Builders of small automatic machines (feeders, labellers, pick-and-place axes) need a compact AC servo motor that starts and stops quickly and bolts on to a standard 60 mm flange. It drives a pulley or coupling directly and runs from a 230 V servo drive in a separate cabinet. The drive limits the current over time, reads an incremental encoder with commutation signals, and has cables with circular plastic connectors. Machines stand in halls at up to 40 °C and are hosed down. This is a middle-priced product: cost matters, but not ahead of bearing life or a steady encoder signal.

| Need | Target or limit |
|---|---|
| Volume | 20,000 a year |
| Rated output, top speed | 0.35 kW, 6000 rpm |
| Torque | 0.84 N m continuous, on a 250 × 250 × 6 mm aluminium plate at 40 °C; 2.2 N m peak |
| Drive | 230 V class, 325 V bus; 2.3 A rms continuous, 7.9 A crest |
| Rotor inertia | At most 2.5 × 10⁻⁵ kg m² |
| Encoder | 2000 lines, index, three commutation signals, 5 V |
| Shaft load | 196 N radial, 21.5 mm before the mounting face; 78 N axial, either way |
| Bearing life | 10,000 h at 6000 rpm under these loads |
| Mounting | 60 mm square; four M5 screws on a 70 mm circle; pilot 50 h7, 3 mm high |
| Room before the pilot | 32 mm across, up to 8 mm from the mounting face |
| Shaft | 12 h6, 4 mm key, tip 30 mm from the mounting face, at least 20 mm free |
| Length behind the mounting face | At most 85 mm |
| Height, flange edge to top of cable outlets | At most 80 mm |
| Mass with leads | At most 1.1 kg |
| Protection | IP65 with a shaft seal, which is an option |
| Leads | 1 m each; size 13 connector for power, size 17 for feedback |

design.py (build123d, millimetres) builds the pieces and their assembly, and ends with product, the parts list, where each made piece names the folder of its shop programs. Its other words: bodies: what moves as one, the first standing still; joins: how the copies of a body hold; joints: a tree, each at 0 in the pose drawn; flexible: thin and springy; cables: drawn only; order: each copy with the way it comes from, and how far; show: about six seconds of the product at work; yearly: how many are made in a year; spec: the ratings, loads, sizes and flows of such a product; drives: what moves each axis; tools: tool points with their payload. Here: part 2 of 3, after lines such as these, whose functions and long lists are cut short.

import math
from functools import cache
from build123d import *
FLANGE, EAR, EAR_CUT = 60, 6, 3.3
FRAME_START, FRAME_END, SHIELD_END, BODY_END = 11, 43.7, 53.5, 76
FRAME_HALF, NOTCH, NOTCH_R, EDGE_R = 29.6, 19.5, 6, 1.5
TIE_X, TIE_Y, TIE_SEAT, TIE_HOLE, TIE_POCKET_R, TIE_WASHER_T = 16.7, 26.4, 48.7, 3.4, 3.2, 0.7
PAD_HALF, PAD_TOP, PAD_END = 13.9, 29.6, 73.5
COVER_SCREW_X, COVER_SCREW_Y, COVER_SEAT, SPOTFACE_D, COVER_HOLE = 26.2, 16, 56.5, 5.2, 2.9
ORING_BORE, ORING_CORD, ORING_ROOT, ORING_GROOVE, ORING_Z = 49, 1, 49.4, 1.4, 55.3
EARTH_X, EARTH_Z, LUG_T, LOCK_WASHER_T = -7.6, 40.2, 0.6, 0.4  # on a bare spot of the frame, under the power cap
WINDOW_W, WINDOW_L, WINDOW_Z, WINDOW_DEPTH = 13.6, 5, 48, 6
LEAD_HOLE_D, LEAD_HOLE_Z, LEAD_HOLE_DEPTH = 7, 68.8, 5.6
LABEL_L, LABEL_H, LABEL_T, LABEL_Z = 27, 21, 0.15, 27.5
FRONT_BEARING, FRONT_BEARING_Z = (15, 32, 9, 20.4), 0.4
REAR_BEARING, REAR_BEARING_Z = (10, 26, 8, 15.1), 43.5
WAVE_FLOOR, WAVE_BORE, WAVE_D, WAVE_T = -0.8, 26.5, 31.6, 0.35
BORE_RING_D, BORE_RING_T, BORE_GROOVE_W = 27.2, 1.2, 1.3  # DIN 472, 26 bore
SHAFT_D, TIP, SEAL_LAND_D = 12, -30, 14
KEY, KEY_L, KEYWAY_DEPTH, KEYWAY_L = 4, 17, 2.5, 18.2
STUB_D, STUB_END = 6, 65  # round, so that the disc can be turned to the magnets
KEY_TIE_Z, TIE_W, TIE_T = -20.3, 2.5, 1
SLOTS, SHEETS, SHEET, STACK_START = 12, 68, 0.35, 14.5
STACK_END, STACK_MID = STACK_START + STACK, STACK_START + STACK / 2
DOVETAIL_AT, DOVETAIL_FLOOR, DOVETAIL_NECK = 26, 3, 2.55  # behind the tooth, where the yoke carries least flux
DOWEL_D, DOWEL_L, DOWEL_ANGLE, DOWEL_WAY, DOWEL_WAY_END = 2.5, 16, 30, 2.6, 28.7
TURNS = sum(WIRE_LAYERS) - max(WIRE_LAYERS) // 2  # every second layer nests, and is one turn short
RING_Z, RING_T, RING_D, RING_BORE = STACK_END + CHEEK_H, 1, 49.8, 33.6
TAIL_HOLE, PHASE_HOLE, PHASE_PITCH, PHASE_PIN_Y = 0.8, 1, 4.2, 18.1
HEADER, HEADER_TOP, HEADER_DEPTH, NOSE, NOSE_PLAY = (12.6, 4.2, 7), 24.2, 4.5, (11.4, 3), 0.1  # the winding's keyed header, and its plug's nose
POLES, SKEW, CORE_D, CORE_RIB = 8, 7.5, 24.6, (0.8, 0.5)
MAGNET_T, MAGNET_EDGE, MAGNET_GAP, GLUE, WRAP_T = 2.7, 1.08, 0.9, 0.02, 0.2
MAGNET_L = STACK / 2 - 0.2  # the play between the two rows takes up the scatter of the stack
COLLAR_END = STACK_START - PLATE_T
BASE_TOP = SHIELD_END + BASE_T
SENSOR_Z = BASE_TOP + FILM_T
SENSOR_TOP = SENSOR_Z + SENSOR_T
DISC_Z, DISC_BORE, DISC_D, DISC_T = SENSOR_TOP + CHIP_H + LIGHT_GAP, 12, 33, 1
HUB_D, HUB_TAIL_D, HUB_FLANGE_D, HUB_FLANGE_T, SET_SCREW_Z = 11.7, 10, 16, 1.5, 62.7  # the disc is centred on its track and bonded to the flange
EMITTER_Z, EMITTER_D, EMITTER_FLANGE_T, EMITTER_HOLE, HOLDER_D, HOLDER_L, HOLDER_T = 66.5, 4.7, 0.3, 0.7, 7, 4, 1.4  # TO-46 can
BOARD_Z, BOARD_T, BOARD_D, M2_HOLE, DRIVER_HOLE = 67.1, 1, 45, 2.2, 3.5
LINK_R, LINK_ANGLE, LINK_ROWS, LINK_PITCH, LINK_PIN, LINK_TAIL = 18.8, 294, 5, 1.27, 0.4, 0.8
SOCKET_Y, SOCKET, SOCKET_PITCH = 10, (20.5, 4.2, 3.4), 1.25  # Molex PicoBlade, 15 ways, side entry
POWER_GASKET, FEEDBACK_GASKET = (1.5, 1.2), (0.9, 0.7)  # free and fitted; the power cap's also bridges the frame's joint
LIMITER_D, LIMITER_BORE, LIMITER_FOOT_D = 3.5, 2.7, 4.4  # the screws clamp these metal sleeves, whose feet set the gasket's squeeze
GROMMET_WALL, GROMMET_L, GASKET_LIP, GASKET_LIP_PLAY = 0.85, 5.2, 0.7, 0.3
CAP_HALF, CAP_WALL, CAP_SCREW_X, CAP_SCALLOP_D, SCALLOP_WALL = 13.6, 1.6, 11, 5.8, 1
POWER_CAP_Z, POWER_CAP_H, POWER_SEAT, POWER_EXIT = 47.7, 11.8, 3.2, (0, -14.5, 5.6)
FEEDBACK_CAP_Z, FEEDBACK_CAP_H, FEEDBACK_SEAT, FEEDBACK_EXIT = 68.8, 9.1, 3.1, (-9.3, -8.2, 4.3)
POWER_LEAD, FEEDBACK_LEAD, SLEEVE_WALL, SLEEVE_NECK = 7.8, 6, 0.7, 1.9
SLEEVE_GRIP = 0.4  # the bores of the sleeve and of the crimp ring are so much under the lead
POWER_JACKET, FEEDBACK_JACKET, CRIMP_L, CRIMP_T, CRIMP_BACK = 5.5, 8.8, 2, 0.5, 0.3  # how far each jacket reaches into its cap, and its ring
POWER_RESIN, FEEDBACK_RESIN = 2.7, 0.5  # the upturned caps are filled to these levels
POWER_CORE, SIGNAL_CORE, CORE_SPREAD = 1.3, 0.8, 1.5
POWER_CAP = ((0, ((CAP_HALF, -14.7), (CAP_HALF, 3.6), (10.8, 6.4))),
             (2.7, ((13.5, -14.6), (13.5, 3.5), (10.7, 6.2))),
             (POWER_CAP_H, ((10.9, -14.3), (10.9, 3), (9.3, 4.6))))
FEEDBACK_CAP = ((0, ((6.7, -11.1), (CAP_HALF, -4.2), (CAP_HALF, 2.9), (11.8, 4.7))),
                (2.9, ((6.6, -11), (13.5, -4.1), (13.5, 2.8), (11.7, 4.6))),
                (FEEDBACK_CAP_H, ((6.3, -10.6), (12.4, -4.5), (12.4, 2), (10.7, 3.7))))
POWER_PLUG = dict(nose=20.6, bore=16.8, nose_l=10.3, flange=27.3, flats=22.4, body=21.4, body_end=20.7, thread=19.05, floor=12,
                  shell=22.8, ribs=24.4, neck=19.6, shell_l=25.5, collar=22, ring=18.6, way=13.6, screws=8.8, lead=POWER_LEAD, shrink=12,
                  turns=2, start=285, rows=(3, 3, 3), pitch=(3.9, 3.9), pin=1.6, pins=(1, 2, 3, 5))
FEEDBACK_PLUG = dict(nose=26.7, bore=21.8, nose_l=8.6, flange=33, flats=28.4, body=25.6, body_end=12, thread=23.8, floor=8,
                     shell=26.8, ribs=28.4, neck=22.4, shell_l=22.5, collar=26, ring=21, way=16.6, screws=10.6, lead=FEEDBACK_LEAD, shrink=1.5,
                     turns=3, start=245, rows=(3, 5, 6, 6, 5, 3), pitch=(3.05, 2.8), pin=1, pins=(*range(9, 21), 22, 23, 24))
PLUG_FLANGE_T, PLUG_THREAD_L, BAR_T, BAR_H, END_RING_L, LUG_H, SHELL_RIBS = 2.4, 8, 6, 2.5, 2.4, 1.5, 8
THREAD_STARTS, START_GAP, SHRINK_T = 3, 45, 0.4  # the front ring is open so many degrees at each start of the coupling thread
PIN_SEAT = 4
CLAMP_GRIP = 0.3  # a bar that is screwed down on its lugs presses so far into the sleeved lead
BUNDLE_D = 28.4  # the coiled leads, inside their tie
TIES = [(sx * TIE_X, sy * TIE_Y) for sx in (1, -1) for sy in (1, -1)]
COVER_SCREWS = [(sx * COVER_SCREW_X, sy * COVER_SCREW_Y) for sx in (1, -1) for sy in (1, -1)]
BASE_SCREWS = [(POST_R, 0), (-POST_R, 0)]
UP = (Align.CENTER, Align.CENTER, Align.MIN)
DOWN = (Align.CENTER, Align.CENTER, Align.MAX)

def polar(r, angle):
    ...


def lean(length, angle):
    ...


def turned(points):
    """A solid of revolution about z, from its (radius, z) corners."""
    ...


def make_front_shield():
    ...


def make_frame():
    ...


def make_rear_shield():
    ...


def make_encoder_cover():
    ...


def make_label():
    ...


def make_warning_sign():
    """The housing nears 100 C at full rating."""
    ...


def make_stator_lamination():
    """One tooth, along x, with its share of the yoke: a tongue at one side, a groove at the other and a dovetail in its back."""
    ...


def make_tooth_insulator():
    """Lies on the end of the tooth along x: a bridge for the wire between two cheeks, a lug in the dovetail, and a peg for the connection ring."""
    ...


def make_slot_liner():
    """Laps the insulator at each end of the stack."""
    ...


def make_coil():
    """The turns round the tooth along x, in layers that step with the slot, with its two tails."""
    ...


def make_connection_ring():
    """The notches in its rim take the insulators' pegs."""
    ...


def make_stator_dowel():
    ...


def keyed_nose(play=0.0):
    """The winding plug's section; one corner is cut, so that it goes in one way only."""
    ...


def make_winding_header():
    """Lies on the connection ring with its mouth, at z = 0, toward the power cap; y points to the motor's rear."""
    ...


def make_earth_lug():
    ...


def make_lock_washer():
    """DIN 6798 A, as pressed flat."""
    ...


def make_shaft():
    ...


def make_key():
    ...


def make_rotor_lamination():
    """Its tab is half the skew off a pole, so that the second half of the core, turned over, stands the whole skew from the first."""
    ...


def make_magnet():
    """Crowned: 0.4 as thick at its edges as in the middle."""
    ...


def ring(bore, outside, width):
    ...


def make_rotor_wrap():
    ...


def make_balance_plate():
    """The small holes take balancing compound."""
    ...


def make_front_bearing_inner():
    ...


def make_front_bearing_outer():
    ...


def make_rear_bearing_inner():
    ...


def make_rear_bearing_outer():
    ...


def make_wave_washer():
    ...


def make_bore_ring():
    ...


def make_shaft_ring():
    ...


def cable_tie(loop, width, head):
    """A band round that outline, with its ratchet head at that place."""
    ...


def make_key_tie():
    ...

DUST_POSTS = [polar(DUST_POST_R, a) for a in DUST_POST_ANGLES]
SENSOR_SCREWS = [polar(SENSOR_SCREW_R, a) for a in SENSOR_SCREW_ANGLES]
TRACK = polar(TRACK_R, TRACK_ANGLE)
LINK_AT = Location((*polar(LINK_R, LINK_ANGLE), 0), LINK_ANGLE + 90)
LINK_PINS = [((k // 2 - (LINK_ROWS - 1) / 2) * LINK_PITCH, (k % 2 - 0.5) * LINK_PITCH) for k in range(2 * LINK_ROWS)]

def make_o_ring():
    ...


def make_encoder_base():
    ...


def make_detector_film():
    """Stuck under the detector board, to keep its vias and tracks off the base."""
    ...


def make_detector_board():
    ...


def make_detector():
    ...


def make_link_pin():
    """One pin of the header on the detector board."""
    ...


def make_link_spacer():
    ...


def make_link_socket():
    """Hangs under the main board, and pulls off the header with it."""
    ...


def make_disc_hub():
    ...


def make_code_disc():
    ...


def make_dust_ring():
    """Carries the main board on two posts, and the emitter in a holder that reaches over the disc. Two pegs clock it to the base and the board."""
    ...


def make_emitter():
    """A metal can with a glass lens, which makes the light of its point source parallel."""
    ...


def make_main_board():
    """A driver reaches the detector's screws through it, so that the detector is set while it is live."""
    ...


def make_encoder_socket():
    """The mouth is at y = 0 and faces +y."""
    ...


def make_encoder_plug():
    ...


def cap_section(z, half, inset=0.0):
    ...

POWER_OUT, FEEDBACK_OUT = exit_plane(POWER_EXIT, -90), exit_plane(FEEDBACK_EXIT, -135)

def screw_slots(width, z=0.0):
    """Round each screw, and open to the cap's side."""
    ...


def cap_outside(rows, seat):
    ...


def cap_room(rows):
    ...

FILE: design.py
def cap(rows, seat, out, lead):
    with BuildPart() as part:
        add(cap_outside(rows, seat))
        add(cap_room(rows), mode=Mode.SUBTRACT)
        with GridLocations(2 * CAP_SCREW_X, 1, 2, 1):
            Cylinder(LIMITER_D / 2, seat, align=UP, mode=Mode.SUBTRACT)
        with Locations(out.offset(-SLEEVE_NECK)):
            Cylinder(lead / 2 + SLEEVE_WALL, SLEEVE_NECK + 1, align=UP, mode=Mode.SUBTRACT)
    return part.part


def make_power_cap():
    return cap(POWER_CAP, POWER_SEAT, POWER_OUT, POWER_LEAD)


def make_feedback_cap():
    return cap(FEEDBACK_CAP, FEEDBACK_SEAT, FEEDBACK_OUT, FEEDBACK_LEAD)


def limiter(seat, gasket):
    bore, foot = LIMITER_BORE / 2, LIMITER_FOOT_D / 2
    return turned([(bore, -gasket[1]), (foot, -gasket[1]), (foot, 0), (LIMITER_D / 2, 0), (LIMITER_D / 2, seat), (bore, seat)])


def make_power_limiter():
    return limiter(POWER_SEAT, POWER_GASKET)


def make_feedback_limiter():
    return limiter(FEEDBACK_SEAT, FEEDBACK_GASKET)


def gasket_outline(rows):
    with BuildSketch() as outline:
        add(cap_section(0, rows[0][1]))
        add(screw_slots(LIMITER_FOOT_D + 0.4), mode=Mode.SUBTRACT)
    return outline.sketch


def power_opening(inset):
    """So far inside the power cap's rim."""
    with BuildSketch() as opening:
        add(cap_section(0, POWER_CAP[0][1], CAP_WALL + inset))
        boss = CAP_SCALLOP_D / 2 + SCALLOP_WALL + inset
        with Locations((0, CAP_HALF - boss)), GridLocations(2 * (CAP_SCREW_X + CAP_HALF - boss), 1, 2, 1):
            RectangleRounded(2 * CAP_HALF, 2 * CAP_HALF, boss, mode=Mode.SUBTRACT)
    return opening.sketch


def make_power_gasket():
    """Its lip holds it in the cap's mouth."""
    height = POWER_GASKET[0] + GASKET_LIP
    with BuildPart() as part:
        extrude(gasket_outline(POWER_CAP), amount=POWER_GASKET[0])
        extrude(power_opening(GASKET_LIP_PLAY), amount=height)
        extrude(power_opening(GASKET_LIP_PLAY + GASKET_LIP), amount=height, mode=Mode.SUBTRACT)
    return part.part


def grommet(wall=0.0):
    """The grommet's outside or, less its wall, its bore."""
    top, r = FEEDBACK_GASKET[0], LEAD_HOLE_D / 2 - wall
    with BuildPart() as part:
        with Locations((0, LEAD_HOLE_Z - FEEDBACK_CAP_Z, top)):
            Cone(r - lean(GROMMET_L + top, 0.6), r, GROMMET_L + top, align=DOWN)
    return part.part


def make_feedback_gasket():
    """Its grommet lines the hole in the cover, so that no wire lies on metal."""
    with BuildPart() as part:
        extrude(gasket_outline(FEEDBACK_CAP), amount=FEEDBACK_GASKET[0])
        add(grommet())
        add(grommet(GROMMET_WALL), mode=Mode.SUBTRACT)
    return part.part


def sleeve(lead, collar, length):
    """Closes the cap round the lead, and tapers down to it."""
    r, neck = (lead - SLEEVE_GRIP) / 2, lead / 2 + SLEEVE_WALL - GLUE
    return turned([(r, -SLEEVE_NECK), (neck, -SLEEVE_NECK), (neck, 0), (collar / 2, 0), (collar / 2, 0.4), (lead / 2 + 0.3, length), (r, length)])


def make_power_sleeve():
    return sleeve(POWER_LEAD, 11, 3)


def make_feedback_sleeve():
    return sleeve(FEEDBACK_LEAD, 8.6, 2.4)


def crimp_ring(lead):
    """As crimped: it bites into the jacket, and its shoulder bears on the resin."""
    return ring(lead - SLEEVE_GRIP, lead - SLEEVE_GRIP + 2 * CRIMP_T, CRIMP_L)


def make_power_crimp_ring():
    return crimp_ring(POWER_LEAD)


def make_feedback_crimp_ring():
    return crimp_ring(FEEDBACK_LEAD)


# The winding's header and plug, and the ways of the power lead's cores, as (point, heading) in the power cap
HEADER_IN_CAP = Pos(0, WINDOW_Z - POWER_CAP_Z, HEADER_TOP - PAD_TOP - POWER_GASKET[1])
LUG_IN_CAP = Location((-EARTH_X, EARTH_Z - POWER_CAP_Z, -POWER_GASKET[1]), 180)
PLUG_HEAD, PLUG_HEAD_Z = (NOSE[0], 5, 4.2), POWER_EXIT[2] - HEADER_IN_CAP.position.Z
JACKET_END = Vector(POWER_EXIT) + (0, POWER_JACKET, 0)
PHASE_WAYS = [[(JACKET_END + Vector(k, 0, 1 - abs(k)) * CORE_SPREAD, (0, 1, 0)),
               (HEADER_IN_CAP.position + (k * PHASE_PITCH, NOSE[1] / 2 - PLUG_HEAD[1], PLUG_HEAD_Z), (0, 1, 0))] for k in (-1, 0, 1)]
EARTH_WAY = [(JACKET_END - (0, 0, CORE_SPREAD), (0, 1, 0)), ((-3.2, -5.6, 3.3), (-1, 0.4, -0.4)), ((-7.2, -5.8, 1.6), (-1, -0.6, -0.3)),
             ((-9, -9, 0.6), (0.1, -1, -0.2)), ((-5.5, -10.8, -0.1), (1, 0.2, 0)), (LUG_IN_CAP.position + (-7, 0, 1.3), (1, 0, 0))]


def make_winding_plug():
    """Angled; its nose reaches down through the rear shield's window."""
    with BuildPart() as part:
        extrude(keyed_nose(), amount=0.3 - HEADER_DEPTH)
        chamfer(part.faces().sort_by(Axis.Z)[0].edges(), 0.4)
        extrude(keyed_nose(), amount=PLUG_HEAD_Z)
        with Locations((0, NOSE[1] / 2, PLUG_HEAD_Z)):
            Box(*PLUG_HEAD, align=(Align.CENTER, Align.MAX, Align.CENTER))
    return part.part


def along(stops, d):
    """The room of a wire of that diameter."""
    with BuildPart() as part:
        with BuildLine() as path:
            Spline(*[p for p, _ in stops], tangents=[t for _, t in stops])
        with BuildSketch(Plane(stops[0][0], z_dir=stops[0][1])):
            Circle(d / 2)
        sweep(path=path.line)
    return part.part


def potting(rows, level, out, lead, jacket, rooms):
    """Resin poured round the jacket, its crimp ring and the cores. It is larger than the lead's hole, so the cap's wall takes any pull."""
    r, crimp, neck = lead / 2, (lead - SLEEVE_GRIP) / 2 + CRIMP_T, lead / 2 + SLEEVE_WALL
    a, b = CRIMP_BACK - jacket, CRIMP_BACK + CRIMP_L - jacket
    with BuildPart() as part:
        add(cap_room(rows))
        split(bisect_by=Plane.XY.offset(level))
        with Locations(out):
            add(turned([(0, -jacket), (r, -jacket), (r, a), (crimp, a), (crimp, b), (r, b), (r, -SLEEVE_NECK), (neck, -SLEEVE_NECK), (neck, 0), (0, 0)]), mode=Mode.SUBTRACT)
        for room in rooms:
            add(room, mode=Mode.SUBTRACT)
    return part.part


def make_power_potting():
    cores = [along(stops, POWER_CORE + 0.3) for stops in (*PHASE_WAYS, EARTH_WAY[:3])]
    return potting(POWER_CAP, POWER_RESIN, POWER_OUT, POWER_LEAD, POWER_JACKET, [HEADER_IN_CAP * make_winding_plug(), *cores])


def make_feedback_potting():
    # The fifteen cores share one room in the resin
    stops = [(FEEDBACK_OUT.offset(-FEEDBACK_JACKET).origin, -FEEDBACK_OUT.z_dir), ((0, LEAD_HOLE_Z - FEEDBACK_CAP_Z, -FEEDBACK_GASKET[1]), (0, 0, -1))]
    return potting(FEEDBACK_CAP, FEEDBACK_RESIN, FEEDBACK_OUT, FEEDBACK_LEAD, FEEDBACK_JACKET, [along(stops, 6 * SIGNAL_CORE)])


# ---------------------------------------------------------------- connectors

def cavities(c):
    """The contact places, numbered along the rows from the top."""
    (dx, dy), rows = c["pitch"], c["rows"]
    return [((k - (n - 1) / 2) * dx, ((len(rows) - 1) / 2 - row) * dy) for row, n in enumerate(rows) for k in range(n)]


def receptacle(c):
    root, back, end = c["nose"] / 2 - 0.8, c["nose_l"] + PLUG_FLANGE_T, c["body_end"] + PLUG_THREAD_L
    with BuildPart() as part:
        add(turned([(0, c["floor"]), (c["bore"] / 2, c["floor"]), (c["bore"] / 2, 0.4), (c["bore"] / 2 + 0.4, 0), (root + 0.3, 0), (root + 0.8, 0.5), (root + 0.8, 1.4), (root, 1.8),
                    *[p for k in range(c["turns"]) for p in ((root, 2.6 + 1.7 * k), (root + 0.8, 3 + 1.7 * k), (root + 0.8, 3.5 + 1.7 * k), (root, 3.6 + 1.7 * k))],
                    (root, c["nose_l"] - 0.6), (root + 0.8, c["nose_l"]), (c["body"] / 2, c["nose_l"] + 0.1), (c["body"] / 2, c["body_end"]), (c["thread"] / 2, c["body_end"]),
                    (c["thread"] / 2, end), (0, end)]))
        with BuildSketch():
            with PolarLocations(0, THREAD_STARTS, c["start"]):
                Polygon((0, 0), polar(c["nose"], -START_GAP / 2), polar(c["nose"], START_GAP / 2), align=None)
            Circle(root, mode=Mode.SUBTRACT)
        extrude(amount=2, mode=Mode.SUBTRACT)
        with BuildSketch(Plane.XY.offset(c["nose_l"])):
            Circle(c["flange"] / 2)
            Rectangle(c["flats"], c["flange"], mode=Mode.INTERSECT)
            Circle(c["bore"] / 2, mode=Mode.SUBTRACT)
        extrude(amount=PLUG_FLANGE_T)
        with BuildSketch():
            for angle, width in ((90, 2.8), (10, 1.5), (170, 1.5), (235, 1.5), (305, 1.5)):
                with PolarLocations(c["bore"] / 2, 1, angle):
                    Rectangle(1.4, width)
        extrude(amount=c["floor"], mode=Mode.SUBTRACT)
        with Locations(cavities(c)):
            Cylinder(c["pin"] / 2 + 0.29, end, align=UP, mode=Mode.SUBTRACT)
            with Locations((0, 0, c["floor"] + PIN_SEAT)):
                Cylinder(c["pin"] / 2 + 0.55, end, align=UP, mode=Mode.SUBTRACT)
    return part.part


def shell_end(c):
    return c["body_end"] + c["shell_l"]


def backshell(c):
    start, end, r = c["body_end"], shell_end(c), c["shell"] / 2
    with BuildPart() as part:
        add(turned([(0, start), (c["ribs"] / 2, start), (c["ribs"] / 2, start + 1.2), (r, start + 1.6), (r, start + 12), (c["neck"] / 2, end), (0, end)]))
        with PolarLocations(r - 0.2, SHELL_RIBS):
            add(turned([(0, start + 0.6), (0.95, start + 0.6), (0.95, start + 10.6), (0.5, start + 11.3), (0, start + 11.4)]))
        with BuildSketch(Plane.XY.offset(end)):
            Circle(c["collar"] / 2)
            SlotCenterToCenter(2 * c["screws"], 6.4)
            with Locations((0, LUG_H)):
                Rectangle(2 * c["flange"], c["flange"], align=(Align.CENTER, Align.MIN), mode=Mode.SUBTRACT)
        extrude(amount=BAR_T)
        with BuildSketch(Plane.XY.offset(end + BAR_T)):
            Circle(c["ring"] / 2)
        extrude(amount=END_RING_L)
        add(turned([(0, start), (c["thread"] / 2, start), (c["thread"] / 2, start + 12), (c["way"] / 2, end - 2), (c["way"] / 2, end + BAR_T + END_RING_L),
                    (0, end + BAR_T + END_RING_L)]), mode=Mode.SUBTRACT)
        with Locations((0, 0, end)):
            Box(c["way"] - 1, c["way"], BAR_T, align=(Align.CENTER, Align.MIN, Align.MIN), mode=Mode.SUBTRACT)
        with Locations([Location((s * c["screws"], LUG_H, end + BAR_T / 2), (90, 0, 0)) for s in (1, -1)]):
            Cylinder(1.1, c["collar"], align=UP, mode=Mode.SUBTRACT)
    return part.part


def lead_drop(c):
    """The clamped lead lies, in its shrink sleeve, on the floor of the backshell's way."""
    return (c["lead"] - c["way"]) / 2 + SHRINK_T


def shrink_sleeve(c):
    with BuildPart() as part:
        with BuildSketch(Plane.XY.offset(shell_end(c))), Locations((0, lead_drop(c))):
            Circle(c["lead"] / 2 + SHRINK_T)
            Circle(c["lead"] / 2, mode=Mode.SUBTRACT)
        extrude(amount=BAR_T + END_RING_L + c["shrink"])
    return part.part


def clamp_bar(c):
    with BuildPart() as part:
        with BuildSketch(Plane.XY.offset(shell_end(c) + 0.1)):
            with Locations((0, LUG_H)):
                Rectangle(c["way"] - 1.4, 2 * (LUG_H - lead_drop(c) - 1))
            Circle(c["way"] / 2 - 0.1, mode=Mode.INTERSECT)
            with Locations((0, LUG_H)):
                Rectangle(c["way"] - 1.4, c["ring"] / 2 - LUG_H - 2, align=(Align.CENTER, Align.MIN))
            with Locations((0, lead_drop(c))):
                Circle(c["lead"] / 2 + SHRINK_T, mode=Mode.SUBTRACT)
            with Locations((0, lead_drop(c) + c["lead"] / 2 + SHRINK_T - CLAMP_GRIP)):
                Rectangle(c["lead"], 2 * CLAMP_GRIP, align=(Align.CENTER, Align.MIN))
        extrude(amount=BAR_T - 0.2)
        with BuildSketch(Plane((0, LUG_H, shell_end(c) + BAR_T / 2), x_dir=(1, 0, 0), z_dir=(0, 1, 0))):
            SlotCenterToCenter(2 * c["screws"], BAR_T - 0.2)
            with GridLocations(2 * c["screws"], 1, 2, 1):
                Circle(1.55, mode=Mode.SUBTRACT)
        extrude(amount=BAR_H)
    return part.part


def pin(c):
    r, barrel, stop, end = c["pin"] / 2, c["pin"] / 2 + 0.3, c["floor"] + PIN_SEAT, c["body_end"] + PLUG_THREAD_L
    with BuildPart() as part:
        add(turned([(0, 2.5), (r, 2.5), (r, c["floor"]), (barrel, c["floor"]), (barrel, stop), (r + 0.5, stop), (r + 0.5, stop + 1), (barrel, stop + 1),
                    (barrel, end - 1), (r, end - 1), (r, end - 5), (0, end - 5)]))
        fillet(part.edges().filter_by(GeomType.CIRCLE).sort_by(Axis.Z)[0], r * 0.9)
    return part.part


def make_power_receptacle():
    return receptacle(POWER_PLUG)


def make_power_backshell():
    return backshell(POWER_PLUG)


def make_power_clamp_bar():
    return clamp_bar(POWER_PLUG)


def make_power_shrink_sleeve():
    return shrink_sleeve(POWER_PLUG)


def make_power_pin():
    return pin(POWER_PLUG)


def make_feedback_receptacle():
    return receptacle(FEEDBACK_PLUG)


def make_feedback_backshell():
    return backshell(FEEDBACK_PLUG)


def make_feedback_clamp_bar():
    return clamp_bar(FEEDBACK_PLUG)


def make_feedback_shrink_sleeve():
    return shrink_sleeve(FEEDBACK_PLUG)


def make_feedback_pin():
    return pin(FEEDBACK_PLUG)


def make_lead_tie():
    with BuildSketch() as loop:
        Circle(BUNDLE_D / 2)
    return cable_tie(loop.sketch, TIE_W, Location((*polar(BUNDLE_D / 2 + 1.7, 215), 0), 305))


# ---------------------------------------------------------------- standard screws

def pan_screw(d, length, head, height):
    """ISO 7045, with its cross recess."""
    with BuildPart() as part:
        with BuildSketch(Plane.XZ):
            with BuildLine():
                Polyline((0, height), (0, -length), (d * 0.38, -length), (d / 2, d * 0.12 - length), (d / 2, 0), (head / 2, 0), (head / 2, height * 0.45))
                RadiusArc((head / 2, height * 0.45), (head * 0.25, height), -head * 0.45)
                Line((head * 0.25, height), (0, height))
            make_face()
        revolve(axis=Axis.Z)
        for angle in (0, 90):
            with BuildSketch(Plane.XZ.rotated((0, 0, angle))):
                Polygon((-head * 0.08, height * 0.35), (head * 0.08, height * 0.35), (head * 0.3, height), (-head * 0.3, height), align=None)
            extrude(amount=d * 0.12, both=True, mode=Mode.SUBTRACT)
    return part.part


def make_set_screw():
    with BuildPart() as part:
        add(turned([(0, -3), (1.15, -3), (1.5, -2.65), (1.5, 0), (0, 0)]))
        with BuildSketch():
            RegularPolygon(0.75, 6, major_radius=False)
        extrude(amount=-1.2, mode=Mode.SUBTRACT)
    return part.part


def make_tie_washer():
    """A split spring washer, as pressed flat."""
    with BuildPart() as part:
        add(ring(3.1, 5.6, TIE_WASHER_T))
        Box(3, 0.3, TIE_WASHER_T, align=(Align.MIN, Align.CENTER, Align.MIN), mode=Mode.SUBTRACT)
    return part.part


def make_tie_screw():
    """ISO 4762, with a knurled head."""
    with BuildPart() as part:
        add(turned([(0, -45), (1.15, -45), (1.5, -44.65), (1.5, 0), (2.75, 0), (2.75, 2.7), (2.5, 3), (0, 3)]))
        with BuildSketch(Plane.XY.offset(3)):
            RegularPolygon(1.25, 6, major_radius=False)
        extrude(amount=-1.65, mode=Mode.SUBTRACT)
        with BuildSketch(Plane.XY.offset(0.4)), PolarLocations(2.75, 24):
            Rectangle(0.25, 0.25, rotation=45)
        extrude(amount=2.6, mode=Mode.SUBTRACT)
    return part.part


# ---------------------------------------------------------------- places

AXIS_HEIGHT = FLANGE / 2
MOTOR = Location(Plane((0, 0, AXIS_HEIGHT), x_dir=(-1, 0, 0), z_dir=(0, 1, 0)))
POWER_CAP_AT = Pos(0, POWER_CAP_Z, AXIS_HEIGHT + PAD_TOP + POWER_GASKET[1])
FEEDBACK_CAP_AT = Pos(0, FEEDBACK_CAP_Z, AXIS_HEIGHT + PAD_TOP + FEEDBACK_GASKET[1])


def lying(at, heading, dip, roll):
    """A frame on the floor beside the motor: z points along that heading and dips, and the frame is rolled about it."""
    back = Vector(*polar(1, heading), -lean(1, dip))
    return Location(Plane(at, x_dir=Vector(0, 0, 1).cross(back), z_dir=back)) * Rot(0, 0, roll)


POWER_PLUG_AT, FEEDBACK_PLUG_AT = lying((-49, -31.9, 14.3), 81.5, 3, 137), lying((-82.8, -25.4, 17.3), 63.5, 5, -27)
POWER_CLAMP_AT, FEEDBACK_CLAMP_AT = POWER_PLUG_AT * Rot(0, 0, 173), FEEDBACK_PLUG_AT * Rot(0, 0, 152)
POWER_SLEEVE_AT, FEEDBACK_SLEEVE_AT = POWER_CAP_AT * POWER_OUT.location, FEEDBACK_CAP_AT * FEEDBACK_OUT.location
LEAD_TIE_AT = lying((-124.8, 104.4, BUNDLE_D / 2 + TIE_T), 88, -8, 0)
HEADER_AT, LUG_AT = POWER_CAP_AT * HEADER_IN_CAP, POWER_CAP_AT * LUG_IN_CAP
SOCKET_AT = MOTOR * Location((0, SOCKET_Y, BOARD_Z + BOARD_T), 180)
TEETH = [Rot(0, 0, 360 * k / SLOTS) for k in range(SLOTS)]
SIDES = [Rot(0, 0, 0), Rot(180, 0, 0)]
HALF_CORE = [Pos(0, 0, k * SHEET) for k in range(SHEETS // 2)]
ROTOR_SHEETS = [*[Location((0, 0, STACK_START), -SKEW / 2) * at for at in HALF_CORE],
                *[Location((0, 0, STACK_END), SKEW / 2) * Rot(0, 180, 0) * at for at in reversed(HALF_CORE)]]
MAGNETS = [(z, 360 * k / POLES + s * SKEW / 2) for z, s in ((STACK_START, -1), (STACK_END - MAGNET_L, 1)) for k in range(POLES)]
LABELS = [Location((s * FRAME_HALF, 0, LABEL_Z), (0, 90 * s, 0)) for s in (1, -1)]
CAP_HOLES = [Pos(s * CAP_SCREW_X, 0, 0) for s in (1, -1)]
CAP_SCREWS = [at * hole * Pos(0, 0, seat) for at, seat in ((POWER_CAP_AT, POWER_SEAT), (FEEDBACK_CAP_AT, FEEDBACK_SEAT)) for hole in CAP_HOLES]


def pin_places(at, c):
    return [at * Pos(cavities(c)[n - 1]) for n in c["pins"]]


def clamp_screws(at, c):
    return [at * Location((s * c["screws"], LUG_H + BAR_H, shell_end(c) + BAR_T / 2), (-90, 0, 0)) for s in (1, -1)]


def point(at, x=0.0, y=0.0, z=0.0):
    return (at * Pos(x, y, z)).position


def way(at, x=0.0, y=0.0, z=0.0):
    return (point(at, x, y, z) - at.position).normalized()


# ---------------------------------------------------------------- leads and wires

POWER_COIL = [
    (-2, 25, 67.3), (-10, 24, 68.8), (-24.5, 30, 68), (-50, 42, 62.5), (-74, 53.5, 50), (-94.5, 64, 39.5), (-116, 84.5, 27.5), (-118.5, 106, 20),
    (-96, 123, 17), (-66, 123.5, 20), (-46, 111, 23.5), (-36.5, 83, 25), (-47, 55, 23), (-68, 45, 20.5), (-97, 52, 18), (-118.5, 67, 18),
    (-135, 90.5, 18.5), (-125, 115.5, 15.5), (-104.5, 131.5, 8.5), (-75.5, 139.5, 4.5), (-51.5, 135, 5), (-28, 116.5, 8), (-21.5, 89, 7.5),
    (-33, 69, 4.5), (-59.5, 54, 4.5), (-84.5, 47, 5), (-116.5, 44.5, 4.5), (-138.5, 57, 4), (-138, 83, 4), (-125.3, 108.7, 6.3), (-98, 121.5, 7.5),
    (-74, 115, 8.5), (-53.5, 94.5, 10.5), (-44, 69, 12)]
FEEDBACK_COIL = [
    (-21.5, 52, 64.5), (-44.5, 47, 58.5), (-71, 53, 43.5), (-93, 59, 33), (-120.5, 71.5, 27.5), (-132, 92, 25), (-126.7, 108.5, 24.2), (-113, 120.5, 24), (-91.5, 128, 25),
    (-64.5, 117.5, 26), (-51, 96, 26), (-50.5, 66, 27), (-69, 44.5, 27.5), (-92.5, 42, 20.5), (-116.5, 57.5, 12.5), (-128.5, 84, 11),
    (-118.5, 104, 13), (-91, 110.5, 16), (-59, 102.5, 19), (-46.5, 76, 19.5), (-54.5, 53.5, 16.5), (-80.5, 43, 12), (-111.5, 43, 11.5),
    (-133, 54.5, 12), (-145, 82, 12), (-129.5, 105, 11.5), (-105, 114, 10), (-76.5, 107, 7), (-57.5, 84.5, 9), (-50.5, 60.5, 11), (-57.5, 32, 14.5)]
LOOP_X, LOOP_Y, LOOP_HEIGHT = 17, 2, 3.4  # the signal cores' slack, over the main board
CORE_COLOURS, SIGNAL_COLOURS = ("red", "white", "black", "green"), ("blue", "white") * 6 + ("red", "black", "grey")


def cable(d, finish, stops):
    return {"d": d, "finish": finish, "through": [["stator", [round(v, 2) for v in p], [round(v, 3) for v in Vector(t).normalized()]] for p, t in stops]}


def lead(sleeve_at, jacket, coil, clamp_at, c):
    """From inside the cap, through its sleeve and round the coil, into the connector's clamp."""
    out, back = way(sleeve_at, z=1), way(clamp_at, z=1)
    start = [(point(sleeve_at, z=z), out) for z in (-jacket, 2.5)]
    end = [(point(clamp_at, 0, lead_drop(c), shell_end(c) + z), -back) for z in (BAR_T + END_RING_L + c["shrink"], -1)]
    run = [start[-1][0], *map(Vector, coil), end[0][0]]
    middle = [(p, (p - a).normalized() + (b - p).normalized()) for a, p, b in zip(run, run[1:], run[2:])]
    return cable(c["lead"], "#2c2b2e rubber", start + middle + end)


def pin_wires(plug_at, clamp_at, c, d, colours):
    """The cores fan out from the lead's end to the crimp barrels of the pins."""
    jacket, forward = point(clamp_at, 0, lead_drop(c), shell_end(c) - 1), -way(plug_at, z=1)
    spread = (c["lead"] - 2 * d) / c["bore"] * 1.3
    return [cable(d, f"{colour} plastic", [(jacket + (at.position - plug_at.position) * spread, forward), (point(at, z=c["body_end"] + PLUG_THREAD_L - 1), forward)])
            for at, colour in zip(pin_places(plug_at, c), colours)]


def power_core(stops, colour):
    return cable(POWER_CORE, f"{colour} plastic", [(point(POWER_CAP_AT, *p), t) for p, t in stops])


def signal_wire(k, colour):
    """From the feedback lead's end, down through the grommet in three rows of five, and into the plug by a loop that lets the cover come off."""
    across, row, x = (2 - k // 3) * SIGNAL_CORE, (k % 3 - 1) * SIGNAL_CORE, (k - 7) * SOCKET_PITCH
    down, top, side = way(MOTOR, 0, -1), BOARD_Z + BOARD_T, LOOP_X + across
    hole, high, turn = LEAD_HOLE_Z + row, top + LOOP_HEIGHT + row, (side - x) / 2
    return cable(SIGNAL_CORE, f"{colour} plastic", [
        (point(FEEDBACK_SLEEVE_AT, row, across, -FEEDBACK_JACKET), way(FEEDBACK_SLEEVE_AT, z=-1)), (point(MOTOR, across, PAD_TOP, hole), down),
        (point(MOTOR, across, PAD_TOP - GROMMET_L, hole), way(MOTOR, 0, -1, 0.15)),
        (point(MOTOR, 7.5 + across * 0.4, 18.8 + across * 0.9, high - 0.4), way(MOTOR, 1, -0.4, 0.1)), (point(MOTOR, side, LOOP_Y + 5, high), down),
        (point(MOTOR, side, LOOP_Y, high), down), (point(MOTOR, x + turn, LOOP_Y - turn, high), way(MOTOR, -1)),
        (point(MOTOR, x, LOOP_Y, top + LOOP_HEIGHT - 0.6), -down), (point(SOCKET_AT, -x, 1, SOCKET[2] / 2), -down)])


if __name__ == "__main__":
    stator_lamination, rotor_lamination, insulator = make_stator_lamination(), make_rotor_lamination(), make_tooth_insulator()

    liner, coil, magnet, plate, label = make_slot_liner(), make_coil(), make_magnet(), make_balance_plate(), make_label()
    tie_screw, tie_washer, power_pin, feedback_pin = make_tie_screw(), make_tie_washer(), make_power_pin(), make_feedback_pin()
    link_pin, power_limiter, feedback_limiter = make_link_pin(), make_power_limiter(), make_feedback_limiter()
    m25x8, m2x14, m2x4 = pan_screw(2.5, 8, 5, 2.1), pan_screw(2, 14, 4, 1.6), pan_screw(2, 4, 4, 1.6)
    short_clamp_screw, long_clamp_screw = pan_screw(2.9, 9.5, 5.5, 2.4), pan_screw(2.9, 13, 5.5, 2.4)
    assembly = Compound(children=[
        MOTOR * make_frame(),  # Frame-1
        MOTOR * make_front_shield(),  # Front shield-1
        MOTOR * make_rear_shield(),  # Rear shield-1
        MOTOR * make_encoder_cover(),  # Encoder cover-1
        *[MOTOR * Pos(x, y, TIE_SEAT + TIE_WASHER_T) * tie_screw for x, y in TIES],  # Tie screw
        *[MOTOR * Pos(x, y, TIE_SEAT) * tie_washer for x, y in TIES],  # Tie washer
        *[MOTOR * Pos(x, y, COVER_SEAT) * m25x8 for x, y in COVER_SCREWS],  # Cover screw
        MOTOR * Pos(0, 0, ORING_Z) * make_o_ring(),  # Cover O-ring-1
        *[MOTOR * at * label for at in LABELS],  # Label
        MOTOR * Pos(0, 0, BODY_END) * make_warning_sign(),  # Warning sign-1
        *[MOTOR * at * Pos(0, 0, STACK_START + k * SHEET) * stator_lamination for at in TEETH for k in range(SHEETS)],  # Stator lamination
        *[MOTOR * at * Pos(0, 0, STACK_MID) * side * liner for side in SIDES for at in TEETH],  # Slot liner
        *[MOTOR * at * Location((0, 0, z), (flip, 0, 0)) * insulator for z, flip in ((STACK_START, 180), (STACK_END, 0)) for at in TEETH],  # Tooth insulator
        *[MOTOR * at * Pos(0, 0, STACK_MID) * coil for at in TEETH],  # Stator coil
        MOTOR * Pos(0, 0, RING_Z) * make_connection_ring(),  # Connection ring-1
        HEADER_AT * make_winding_header(),  # Winding header-1
        MOTOR * Pos(*polar(DOVETAIL_AT + DOWEL_D / 2, DOWEL_ANGLE), STACK_MID - DOWEL_L / 2) * make_stator_dowel(),  # Stator dowel-1
        LUG_AT * make_earth_lug(),  # Earth lug-1
        LUG_AT * Pos(0, 0, LUG_T) * make_lock_washer(),  # Earth washer-1
        LUG_AT * Pos(0, 0, LUG_T + LOCK_WASHER_T) * pan_screw(3, 4, 5.6, 2.4),  # Earth screw-1
        MOTOR * make_shaft(),  # Shaft-1
        MOTOR * Pos(0, SHAFT_D / 2 - KEYWAY_DEPTH, TIP) * make_key(),  # Key-1
        MOTOR * Pos(0, 0, KEY_TIE_Z) * make_key_tie(),  # Key tie-1
        *[MOTOR * at * rotor_lamination for at in ROTOR_SHEETS],  # Rotor lamination
        *[MOTOR * Location((0, 0, z), angle) * magnet for z, angle in MAGNETS],  # Rotor magnet
        MOTOR * Pos(0, 0, STACK_START) * make_rotor_wrap(),  # Rotor wrap-1
        *[MOTOR * Pos(0, 0, z) * plate for z in (COLLAR_END, STACK_END)],  # Balance plate
        MOTOR * Pos(0, 0, FRONT_BEARING_Z) * make_front_bearing_inner(),  # Front bearing inner-1
        MOTOR * Pos(0, 0, FRONT_BEARING_Z) * make_front_bearing_outer(),  # Front bearing outer-1
        MOTOR * Pos(0, 0, REAR_BEARING_Z) * make_rear_bearing_inner(),  # Rear bearing inner-1
        MOTOR * Pos(0, 0, REAR_BEARING_Z) * make_rear_bearing_outer(),  # Rear bearing outer-1
        MOTOR * Pos(0, 0, WAVE_FLOOR) * make_wave_washer(),  # Wave washer-1
        MOTOR * Pos(0, 0, REAR_BEARING_Z - BORE_RING_T) * make_bore_ring(),  # Bore circlip-1
        MOTOR * Pos(0, 0, REAR_BEARING_Z + REAR_BEARING[2]) * make_shaft_ring(),  # Shaft circlip-1
        MOTOR * Pos(0, 0, SHIELD_END) * make_encoder_base(),  # Encoder base-1
        *[MOTOR * Pos(x, y, BASE_TOP) * m25x8 for x, y in BASE_SCREWS],  # Base screw
        MOTOR * Pos(0, 0, BASE_TOP) * make_detector_film(),  # Detector film-1
        MOTOR * Pos(0, 0, SENSOR_Z) * make_detector_board(),  # Detector board-1
        MOTOR * Pos(*TRACK, SENSOR_TOP) * make_detector(),  # Detector-1
        *[MOTOR * Pos(x, y, SENSOR_TOP) * m2x4 for x, y in SENSOR_SCREWS],  # Detector screw
        *[MOTOR * LINK_AT * Pos(x, y, SENSOR_Z - LINK_TAIL) * link_pin for x, y in LINK_PINS],  # Link pin
        MOTOR * LINK_AT * Pos(0, 0, SENSOR_TOP) * make_link_spacer(),  # Link spacer-1
        MOTOR * LINK_AT * Pos(0, 0, BOARD_Z) * make_link_socket(),  # Link socket-1
        MOTOR * make_disc_hub(),  # Disc hub-1
        MOTOR * Pos(0, 0, DISC_Z) * make_code_disc(),  # Code disc-1
        MOTOR * Location((0, STUB_D / 2 + 3, SET_SCREW_Z), (-90, 0, 0)) * make_set_screw(),  # Set screw-1
        MOTOR * make_dust_ring(),  # Dust ring-1
        MOTOR * Location((*TRACK, EMITTER_Z), (180, 0, 0)) * make_emitter(),  # Emitter-1
        MOTOR * Pos(0, 0, BOARD_Z) * make_main_board(),  # Main board-1
        *[MOTOR * Pos(x, y, BOARD_Z + BOARD_T) * m2x14 for x, y in DUST_POSTS],  # Board screw
        SOCKET_AT * make_encoder_socket(),  # Encoder socket-1
        SOCKET_AT * make_encoder_plug(),  # Encoder plug-1
        POWER_CAP_AT * Pos(0, 0, -POWER_GASKET[1]) * make_power_gasket(),  # Power gasket-1
        POWER_CAP_AT * make_power_cap(),  # Power cap-1
        *[POWER_CAP_AT * hole * power_limiter for hole in CAP_HOLES],  # Power limiter
        POWER_SLEEVE_AT * make_power_sleeve(),  # Power sleeve-1
        POWER_SLEEVE_AT * Pos(0, 0, CRIMP_BACK - POWER_JACKET) * make_power_crimp_ring(),  # Power crimp ring-1
        HEADER_AT * make_winding_plug(),  # Winding plug-1
        POWER_CAP_AT * make_power_potting(),  # Power potting-1
        FEEDBACK_CAP_AT * Pos(0, 0, -FEEDBACK_GASKET[1]) * make_feedback_gasket(),  # Feedback gasket-1
        FEEDBACK_CAP_AT * make_feedback_cap(),  # Feedback cap-1
        *[FEEDBACK_CAP_AT * hole * feedback_limiter for hole in CAP_HOLES],  # Feedback limiter
        FEEDBACK_SLEEVE_AT * make_feedback_sleeve(),  # Feedback sleeve-1
        FEEDBACK_SLEEVE_AT * Pos(0, 0, CRIMP_BACK - FEEDBACK_JACKET) * make_feedback_crimp_ring(),  # Feedback crimp ring-1
        FEEDBACK_CAP_AT * make_feedback_potting(),  # Feedback potting-1
        *[at * m25x8 for at in CAP_SCREWS],  # Cap screw
        POWER_PLUG_AT * make_power_receptacle(),  # Power receptacle-1
        *[at * power_pin for at in pin_places(POWER_PLUG_AT, POWER_PLUG)],  # Power pin
        POWER_CLAMP_AT * make_power_backshell(),  # Power backshell-1
        POWER_CLAMP_AT * make_power_shrink_sleeve(),  # Power shrink sleeve-1
        POWER_CLAMP_AT * make_power_clamp_bar(),  # Power clamp bar-1
        *[at * short_clamp_screw for at in clamp_screws(POWER_CLAMP_AT, POWER_PLUG)],  # Power clamp screw
        FEEDBACK_PLUG_AT * make_feedback_receptacle(),  # Feedback receptacle-1
        *[at * feedback_pin for at in pin_places(FEEDBACK_PLUG_AT, FEEDBACK_PLUG)],  # Feedback pin
        FEEDBACK_CLAMP_AT * make_feedback_backshell(),  # Feedback backshell-1
        FEEDBACK_CLAMP_AT * make_feedback_shrink_sleeve(),  # Feedback shrink sleeve-1
        FEEDBACK_CLAMP_AT * make_feedback_clamp_bar(),  # Feedback clamp bar-1
        *[at * long_clamp_screw for at in clamp_screws(FEEDBACK_CLAMP_AT, FEEDBACK_PLUG)],  # Feedback clamp screw
        LEAD_TIE_AT * make_lead_tie(),  # Lead tie-1
    ])


# ---------------------------------------------------------------- product

def copies(name, last, first=1):
    return [f"{name}-{k}" for k in range(first, last + 1)]


def put(names, direction=None, travel=20, **more):
    names = [names] if isinstance(names, str) else names
    return {"put": names, **({"from": [round(v, 4) for v in direction], "travel": travel} if direction else {}), **more}


def made(folder, material, finish):
    return {"folder": folder, "material": material, "finish": finish}


def shell_thread(c, male):
    return [{"male": male, "d": c["thread"], "pitch": 1.27, "from": [0, 0, c["body_end"]], "to": [0, 0, c["body_end"] + PLUG_THREAD_L]}]


def connector_steps(name, plug_at, clamp_at, c):
    back, top = way(plug_at, z=1), way(clamp_at, y=1)
    return [put(f"{name} receptacle-1"), put(copies(f"{name} pin", len(c["pins"])), back, 30), put(f"{name} backshell-1", back, 12),
            put(f"{name} shrink sleeve-1", back, 12), put(f"{name} clamp bar-1", top, 16), put(copies(f"{name} clamp screw", 2), top, 16)]


def cap_steps(name, sleeve_at, *inside):
    return [put(f"{name} cap-1"), put(copies(f"{name} limiter", 2), BOTTOM, 6), put(f"{name} sleeve-1", way(sleeve_at, z=1), 8),
            *[put(piece, BOTTOM, 14) for piece in (f"{name} crimp ring-1", *inside)], put(f"{name} potting-1", in_place="poured")]


def segment(k):
    """The laminations of the stator's kth tooth."""
    return copies("Stator lamination", k * SHEETS, (k - 1) * SHEETS + 1)


def stacked(sheets):
    return [put(sheets[0]), *[put(name, REAR, 1) for name in sheets[1:]]]


def segment_steps(k):
    return [*stacked(segment(k)), put(f"Tooth insulator-{k}", FRONT, 4), put(f"Tooth insulator-{k + SLOTS}", REAR, 4),
            put([f"Slot liner-{k}", f"Slot liner-{k + SLOTS}"], REAR, 35), put(f"Stator coil-{k}", in_place="wound")]


FRONT, REAR, TOP, BOTTOM = (0, -1, 0), (0, 1, 0), (0, 0, 1), (0, 0, -1)
BLACK, CAST = "#28282b plastic", "#94908f aluminium"
LINK = "pin header 2 x 5, 1.27 pitch, 9.5 mm, 125 C"
RESIN = "polyurethane potting resin, class 130, UL 94 V-0"
SEGMENTS = range(1, SLOTS + 1)
PACKS = [copies("Rotor lamination", SHEETS // 2), copies("Rotor lamination", SHEETS, SHEETS // 2 + 1)]
ROTOR = ["Shaft-1", "Key-1", "Key tie-1", *copies("Rotor lamination", SHEETS), *copies("Rotor magnet", 2 * POLES), "Rotor wrap-1", *copies("Balance plate", 2),
         "Front bearing inner-1", "Rear bearing inner-1", "Shaft circlip-1", "Disc hub-1", "Code disc-1", "Set screw-1"]

product = {
    "name": "AC servo motor, 60 mm flange, 0.35 kW",
    "yearly": 20000,
    "pieces": {
        "Frame": made("frame", "aluminium 6063-T6", "black paint"),
        "Front shield": made("front_shield", "aluminium A380", "#c9c4c4 aluminium"),
        "Rear shield": made("rear_shield", "aluminium A380", CAST),
        "Encoder cover": made("encoder_cover", "aluminium A380", CAST),
        "Label": made("label", "PET", "#7b7f88 plastic"),
        "Stator lamination": made("stator_lamination", "electrical steel M270-35A", "steel"),
        "Rotor lamination": made("rotor_lamination", "electrical steel M270-35A", "steel"),
        "Slot liner": made("slot_liner", "PET", "#e8e0c4 plastic"),  # a class F laminate of this film and aramid paper
        "Tooth insulator": made("tooth_insulator", "PPS-GF40", "#e6e2d6 plastic"),
        "Connection ring": made("connection_ring", "FR4", "green plastic"),
        "Shaft": made("shaft", "steel C45", "steel"),
        "Balance plate": made("balance_plate", "brass C260", "brass"),
        "Encoder base": made("encoder_base", "aluminium 5052-H32", "aluminium"),
        "Detector film": made("detector_film", "PET", "#e8e0c4 plastic"),
        "Detector board": made("detector_board", "FR4", "green plastic"),
        "Main board": made("main_board", "FR4", "green plastic"),
        "Disc hub": made("disc_hub", "stainless steel 420", "stainless steel"),  # it grows with heat almost as the glass does
        "Dust ring": made("dust_ring", "PBT-GF30", BLACK),
        "Power cap": made("power_cap", "PBT-GF30 V0", BLACK),
        "Feedback cap": made("feedback_cap", "PBT-GF30 V0", BLACK),
        "Power gasket": made("power_gasket", "silicone", "black rubber"),
        "Feedback gasket": made("feedback_gasket", "silicone", "black rubber"),
        "Power sleeve": made("power_sleeve", "rubber NBR", "black rubber"),
        "Feedback sleeve": made("feedback_sleeve", "rubber NBR", "black rubber"),
        "Stator coil": {"bought": f"enamelled copper wire 0.425 mm, class 180, {TURNS} turns wound on the tooth", "material": "copper", "finish": "copper", "grams": 8.6},
        "Rotor magnet": {"bought": "NdFeB N48SH arc magnet, crowned, 9.4 x 2.7 x 11.7, nickel plated", "material": "steel", "finish": "nickel", "grams": 1.8},
        "Rotor wrap": {"bought": "resin-loaded glass banding tape 0.2 mm", "material": "glass fibre", "finish": "#d9cf9a plastic", "grams": 0.8},
        "Key": {"bought": "parallel key DIN 6885 AB 4 x 4 x 17", "material": "steel C45", "finish": "steel", "grams": 2.1},
        # Both bearings are sealed and greased for life, 2RS, and have C3 clearance for their tight journals
        "Front bearing inner": {"bought": "BEARING 6002"},
        "Front bearing outer": {"bought": "BEARING 6002"},
        "Rear bearing inner": {"bought": "BEARING 6000"},
        "Rear bearing outer": {"bought": "BEARING 6000"},
        "Wave washer": {"bought": "wave spring washer for a 32 mm bearing, 45 N at 1.2 mm, free height 2.5", "material": "spring steel", "finish": "blackened steel", "flexible": True},
        "Bore circlip": {"bought": "retaining ring (circlip) DIN 472 26 x 1.2", "material": "spring steel", "finish": "blackened steel", "flexible": True},
        "Shaft circlip": {"bought": "retaining ring (circlip) DIN 471 10 x 1", "material": "spring steel", "finish": "blackened steel", "flexible": True},
        "Cover O-ring": {"bought": "ORING 49x1", "material": "rubber FKM"},
        "Warning sign": {"bought": "hot-surface warning sign ISO 7010 W017, 25 mm, self-adhesive polyester, 120 C", "material": "PET", "finish": "#f2c200 plastic"},
        # The motor's screws carry a thread-locking patch, and liquid sealant closes the frame's two joint faces
        "Tie screw": {"bought": "ISO4762 M3x45", "finish": "zinc steel"},
        "Tie washer": {"bought": "spring lock washer for an M3 cap screw, captive", "material": "spring steel", "finish": "zinc steel"},
        "Cover screw": {"bought": "ISO7045 M2.5x8"},
        "Cap screw": {"bought": "ISO7045 M2.5x8"},
        "Base screw": {"bought": "ISO7045 M2.5x8"},
        "Board screw": {"bought": "ISO7045 M2x14"},
        "Detector screw": {"bought": "ISO7045 M2x4"},
        "Earth screw": {"bought": "ISO7045 M3x4"},
        "Stator dowel": {"bought": "ISO2338 2.5x16"},
        "Set screw": {"bought": "ISO4026 M3x3"},
        "Earth washer": {"bought": "serrated lock washer DIN 6798 A 3.2, captive", "material": "spring steel", "finish": "zinc steel"},
        "Winding header": {"bought": "keyed board socket, angled, 3 ways, 4.2 pitch, 9 A, 600 V, 150 C", "material": "PPS-GF40", "finish": "#eee8d5 plastic", "grams": 0.5},
        "Winding plug": {"bought": "keyed crimp plug, angled, 3 ways, 4.2 pitch, 9 A, 600 V, 150 C", "material": "PPS-GF40", "finish": "#eee8d5 plastic", "grams": 1.1},
        "Power limiter": {"bought": "flanged compression limiter for M2.5, 4.4 long", "material": "steel", "finish": "blackened steel"},
        "Feedback limiter": {"bought": "flanged compression limiter for M2.5, 3.8 long", "material": "steel", "finish": "blackened steel"},
        "Power crimp ring": {"bought": "crimp ring, strain relief for a 7.8 mm cable", "material": "brass C260", "finish": "nickel"},
        "Feedback crimp ring": {"bought": "crimp ring, strain relief for a 6 mm cable", "material": "brass C260", "finish": "nickel"},
        "Power potting": {"bought": RESIN, "material": "polyurethane", "finish": BLACK, "grams": 2.5},
        "Feedback potting": {"bought": RESIN, "material": "polyurethane", "finish": BLACK, "grams": 1.7},
        "Earth lug": {"bought": "crimp ring terminal M3, 0.5 mm2, tinned", "material": "copper", "finish": "tin", "grams": 0.2},
        "Code disc": {"bought": "glass code disc 33 x 12 x 1, 2000 lines, index and 8-pole commutation tracks", "material": "glass", "finish": "clear", "grams": 1.9},
        "Detector": {"bought": "6-channel optical encoder chip iC-PT3320, 5 V", "material": "epoxy", "finish": "#3a3550 plastic", "grams": 0.1},
        "Emitter": {"bought": "infrared point-source emitter TO-46 with collimating lens, 850 nm, 50 mA, 125 C", "material": "glass", "finish": "nickel", "grams": 0.3},
        "Link pin": {"bought": LINK, "material": "phosphor bronze", "finish": "gold", "grams": 0.013},
        "Link spacer": {"bought": LINK, "material": "PPS-GF40", "finish": BLACK, "grams": 0.07},
        "Link socket": {"bought": "board socket 2 x 5, 1.27 pitch, 4.4 mm, 125 C", "material": "PPS-GF40", "finish": BLACK, "grams": 0.15},
        "Encoder socket": {"bought": "Molex PicoBlade 53261-1571 board socket, 15 ways, 1 A, 105 C", "material": "PA6-GF30", "finish": "#eee8d5 plastic", "grams": 0.4},
        "Encoder plug": {"bought": "Molex PicoBlade 51021-1500 keyed plug, 15 ways, 1 A, 105 C", "material": "PBT-GF30", "finish": "white plastic", "grams": 0.25},
        "Power receptacle": {"bought": "CPC 13-9 free-hanging receptacle connector, 600 V", "material": "PA6-GF30 V0", "finish": BLACK, "grams": 7, "threads": shell_thread(POWER_PLUG, True)},
        "Power backshell": {"bought": "CPC size 13 cable clamp, shell", "material": "PA6-GF30 V0", "finish": BLACK, "grams": 6, "threads": shell_thread(POWER_PLUG, False)},
        "Power clamp bar": {"bought": "CPC size 13 cable clamp, bar", "material": "PA6-GF30 V0", "finish": BLACK, "grams": 0.9},
        "Power shrink sleeve": {"bought": "elastomer heat-shrink sleeve 9.5 mm, 125 C", "material": "rubber", "finish": "#2c2b2e rubber", "grams": 0.3},
        "Power pin": {"bought": "crimp pin contact size 16, 13 A, gold plated", "material": "brass C260", "finish": "gold", "grams": 0.4},
        "Power clamp screw": {"bought": "TAPPING 2.9x9.5"},
        "Feedback receptacle": {"bought": "CPC 17-28 free-hanging receptacle connector", "material": "PA6-GF30 V0", "finish": BLACK, "grams": 8, "threads": shell_thread(FEEDBACK_PLUG, True)},
        "Feedback backshell": {"bought": "CPC size 17 cable clamp, shell", "material": "PA6-GF30 V0", "finish": BLACK, "grams": 7, "threads": shell_thread(FEEDBACK_PLUG, False)},
        "Feedback clamp bar": {"bought": "CPC size 17 cable clamp, bar", "material": "PA6-GF30 V0", "finish": BLACK, "grams": 1.4},
        "Feedback shrink sleeve": {"bought": "elastomer heat-shrink sleeve 8 mm, 125 C", "material": "rubber", "finish": "#2c2b2e rubber", "grams": 0.1},
        "Feedback pin": {"bought": "crimp pin contact size 20, 5 A, gold plated", "material": "brass C260", "finish": "gold", "grams": 0.15},
        "Feedback clamp screw": {"bought": "TAPPING 2.9x13"},
        "Key tie": {"bought": "nylon cable tie 2.5 mm, trimmed", "material": "PA6", "finish": "#e4e0dc plastic", "grams": 0.2, "flexible": True},
        "Lead tie": {"bought": "nylon cable tie 2.5 mm round the leads, trimmed", "material": "PA6", "finish": "#e4e0dc plastic", "grams": 0.3, "flexible": True},
    },
    "bodies": {"stator": ["Frame-1"], "rotor": ROTOR},
    "joins": [
        # The sheets are glued into packs as they are stacked
        *[[a, b, "glue"] for pack in (*map(segment, SEGMENTS), *PACKS) for a, b in zip(pack, pack[1:])],
        ["Stator lamination-1", "Frame-1", "press"],
        # The winding's varnish bonds the liners to the coils
        *[[f"Slot liner-{k + side}", f"Stator coil-{k}", "glue"] for k in SEGMENTS for side in (0, SLOTS)],
        *[[f"Stator coil-{k}", f"Tooth insulator-{k + end}", "tie"] for k in SEGMENTS for end in (0, SLOTS)],
        *[[name, "Connection ring-1", "solder"] for name in (*copies("Stator coil", SLOTS), "Winding header-1")],
        *[[name, "Shaft-1", "glue"] for name in copies("Rotor lamination", SHEETS)],
        *[[name, "Shaft-1", "press"] for name in (*copies("Balance plate", 2), "Front bearing inner-1", "Rear bearing inner-1")],
        # Retaining compound for 175 C, cured at 60 C with the ring on its shoulder, so that a pull on the shaft leaves the encoder's gap as it is
        ["Rear bearing outer-1", "Rear shield-1", "glue"],
        *[[f"Rotor magnet-{k + 1}", f"Balance plate-{k // POLES + 1}", "glue"] for k in range(2 * POLES)],
        *[[name, "Rotor wrap-1", "glue"] for name in copies("Rotor magnet", 2 * POLES)],
        ["Key tie-1", "Shaft-1", "tie"], ["Key tie-1", "Key-1", "tie"],
        ["Code disc-1", "Disc hub-1", "glue"],  # an elastic glue, which also fills the 0.15 round the spigot
        ["Detector film-1", "Detector board-1", "glue"],
        *[[name, "Detector board-1", "solder"] for name in ("Detector-1", *copies("Link pin", len(LINK_PINS)))],
        *[[name, "Main board-1", "solder"] for name in ("Emitter-1", "Link socket-1", "Encoder socket-1")], ["Encoder plug-1", "Encoder socket-1", "press"],
        *[[f"{side} {a}-1", f"{side} {b}-1", "glue"] for side in ("Power", "Feedback") for a, b in (("sleeve", "cap"), ("potting", "cap"), ("crimp ring", "potting"))],
        ["Winding plug-1", "Power potting-1", "glue"],
        *[[f"{side} cap-1", name, "overmould"] for side in ("Power", "Feedback") for name in copies(f"{side} limiter", 2)],
        *[[name, "Frame-1", "glue"] for name in copies("Label", 2)],
        ["Warning sign-1", "Encoder cover-1", "glue"],
        # The pins are pushed to a shoulder, where their own spring lances latch them
        *[[name, "Power receptacle-1", "press"] for name in copies("Power pin", len(POWER_PLUG["pins"]))],
        *[[name, "Feedback receptacle-1", "press"] for name in copies("Feedback pin", len(FEEDBACK_PLUG["pins"]))],
    ],
    "joints": [{"name": "shaft", "type": "hinge", "on": "stator", "moves": "rotor", "at": [0, 0, AXIS_HEIGHT], "axis": [0, -1, 0]}],
    # Four coils a phase, 3.3 ohms, 0.050 Wb: 2.2 N m at 7.9 A crest, and 155 V back EMF at 6000 rpm. With the magnets at 100 C, 0.84 N m takes
    # 2.0 A rms and leaves 54 W. The rating holds on an aluminium plate of 250 x 250 x 6 in air at 40 C, where the housing stays under 100 C.
    "drives": [{"joint": "shaft", "by": ["Stator coil-1", "Rotor magnet-1"], "rated": 0.84, "peak": 2.2, "speed": 36000, "brake": False}],
    "tools": [{"on": "Shaft-1", "at": [0, TIP + KEY_L / 2, AXIS_HEIGHT], "payload_kg": 20}],  # the shaft's radial load of 196 N, as a mass
    # Rails, both from the servo drive in its cabinet, which also limits the current and holds the stop circuit:
    #   motor: 3 x 230 V from a 325 V bus, 2.33 A rms, 7.9 A crest; power pins 1, 2, 3 -> power lead, 4 x 0.5 mm2 -> winding plug and header
    #          -> U, V, W of the connection ring -> four coils in series a phase -> star point.
    #          Earth: pin 5 -> a slack loop under the cap -> lug, lock washer and screw of its own in the frame
    #   encoder: 5 V, 0.25 A; feedback pins 22, 23 -> feedback lead -> plug -> main board (two line drivers, emitter) -> link socket and pins
    #          -> detector, which also regulates the emitter's current.
    #          Signals: A, B, index on pins 9 to 14, commutation on 15 to 20, shield on 24. No brake, fan or thermal switch
    "cables": [
        lead(POWER_SLEEVE_AT, POWER_JACKET, POWER_COIL, POWER_CLAMP_AT, POWER_PLUG),
        lead(FEEDBACK_SLEEVE_AT, FEEDBACK_JACKET, FEEDBACK_COIL, FEEDBACK_CLAMP_AT, FEEDBACK_PLUG),
        *[power_core(*core) for core in zip((*PHASE_WAYS, EARTH_WAY), CORE_COLOURS)],
        *[signal_wire(k, colour) for k, colour in enumerate(SIGNAL_COLOURS)],
        *pin_wires(POWER_PLUG_AT, POWER_CLAMP_AT, POWER_PLUG, POWER_CORE, CORE_COLOURS),
        *pin_wires(FEEDBACK_PLUG_AT, FEEDBACK_CLAMP_AT, FEEDBACK_PLUG, SIGNAL_CORE, SIGNAL_COLOURS),
    ],
    # The liners' flaps are folded over after winding. The feedback lead is threaded through its gasket and the cover before its plug is loaded.
    # The hub's screw is tightened with the rotor locked by direct current and the disc turned to its index. The power cap lies aside,
    # on the loop of its earth core, while the lug is screwed on; its plug then mates as it is lowered
    "order": [
        *[{"group": f"segment {k}", "steps": segment_steps(k)} for k in SEGMENTS],
        {"group": "ring", "steps": [put("Connection ring-1"), put("Winding header-1", REAR, 4)]},
        {"group": "wound stator", "steps": [
            put("@segment 1"), *[put(f"@segment {k}", REAR, 42) for k in SEGMENTS[1:]], put("@ring", REAR, 4),
            put("Stator dowel-1", way(MOTOR, *polar(1, DOWEL_ANGLE)), 4)]},
        *[{"group": f"half core {k}", "steps": stacked(pack)} for k, pack in enumerate(PACKS, 1)],
        {"group": "rotor", "steps": [
            put("Shaft-1"), *[put(name, REAR, 55) for name in ("Balance plate-1", "@half core 1", "@half core 2", "Balance plate-2")],
            *[put(f"Rotor magnet-{k + 1}", way(MOTOR, *polar(1, angle)), 8) for k, (_, angle) in enumerate(MAGNETS)],
            put("Rotor wrap-1", in_place="wound"), put(["Front bearing inner-1", "Front bearing outer-1"], FRONT, 45)]},
        {"group": "rear end", "steps": [
            put("Rear shield-1"), put(["Rear bearing inner-1", "Rear bearing outer-1"], FRONT, 15), put("Bore circlip-1", FRONT, 8)]},
        {"group": "detector", "steps": [
            put("Detector board-1"), put("Detector-1", REAR, 5), put([*copies("Link pin", len(LINK_PINS)), "Link spacer-1"], REAR, 5), put("Detector film-1", FRONT, 3)]},
        *[{"group": f"tie screw {k}", "steps": [put(f"Tie screw-{k}"), put(f"Tie washer-{k}", FRONT, 47)]} for k in range(1, len(TIES) + 1)],
        {"group": "earth screw", "steps": [put("Earth screw-1"), put("Earth washer-1", BOTTOM, 6)]},
        {"group": "disc", "steps": [put("Disc hub-1"), put("Code disc-1", REAR, 10)]},
        {"group": "main board", "steps": [
            put("Main board-1"), put("Encoder socket-1", REAR, 5), put("Link socket-1", FRONT, 5), put("Emitter-1", FRONT, 8), put("Dust ring-1", FRONT, 10)]},
        {"group": "power cap", "steps": cap_steps("Power", POWER_SLEEVE_AT, "Winding plug-1")},
        {"group": "feedback cap", "steps": cap_steps("Feedback", FEEDBACK_SLEEVE_AT)},
        {"group": "power connector", "steps": connector_steps("Power", POWER_PLUG_AT, POWER_CLAMP_AT, POWER_PLUG)},
        {"group": "feedback connector", "steps": connector_steps("Feedback", FEEDBACK_PLUG_AT, FEEDBACK_CLAMP_AT, FEEDBACK_PLUG)},
        put("Frame-1"), put("@wound stator", REAR, 40), put("@rear end", REAR, 15), put("@rotor", FRONT, 70), put("Shaft circlip-1", REAR, 18),
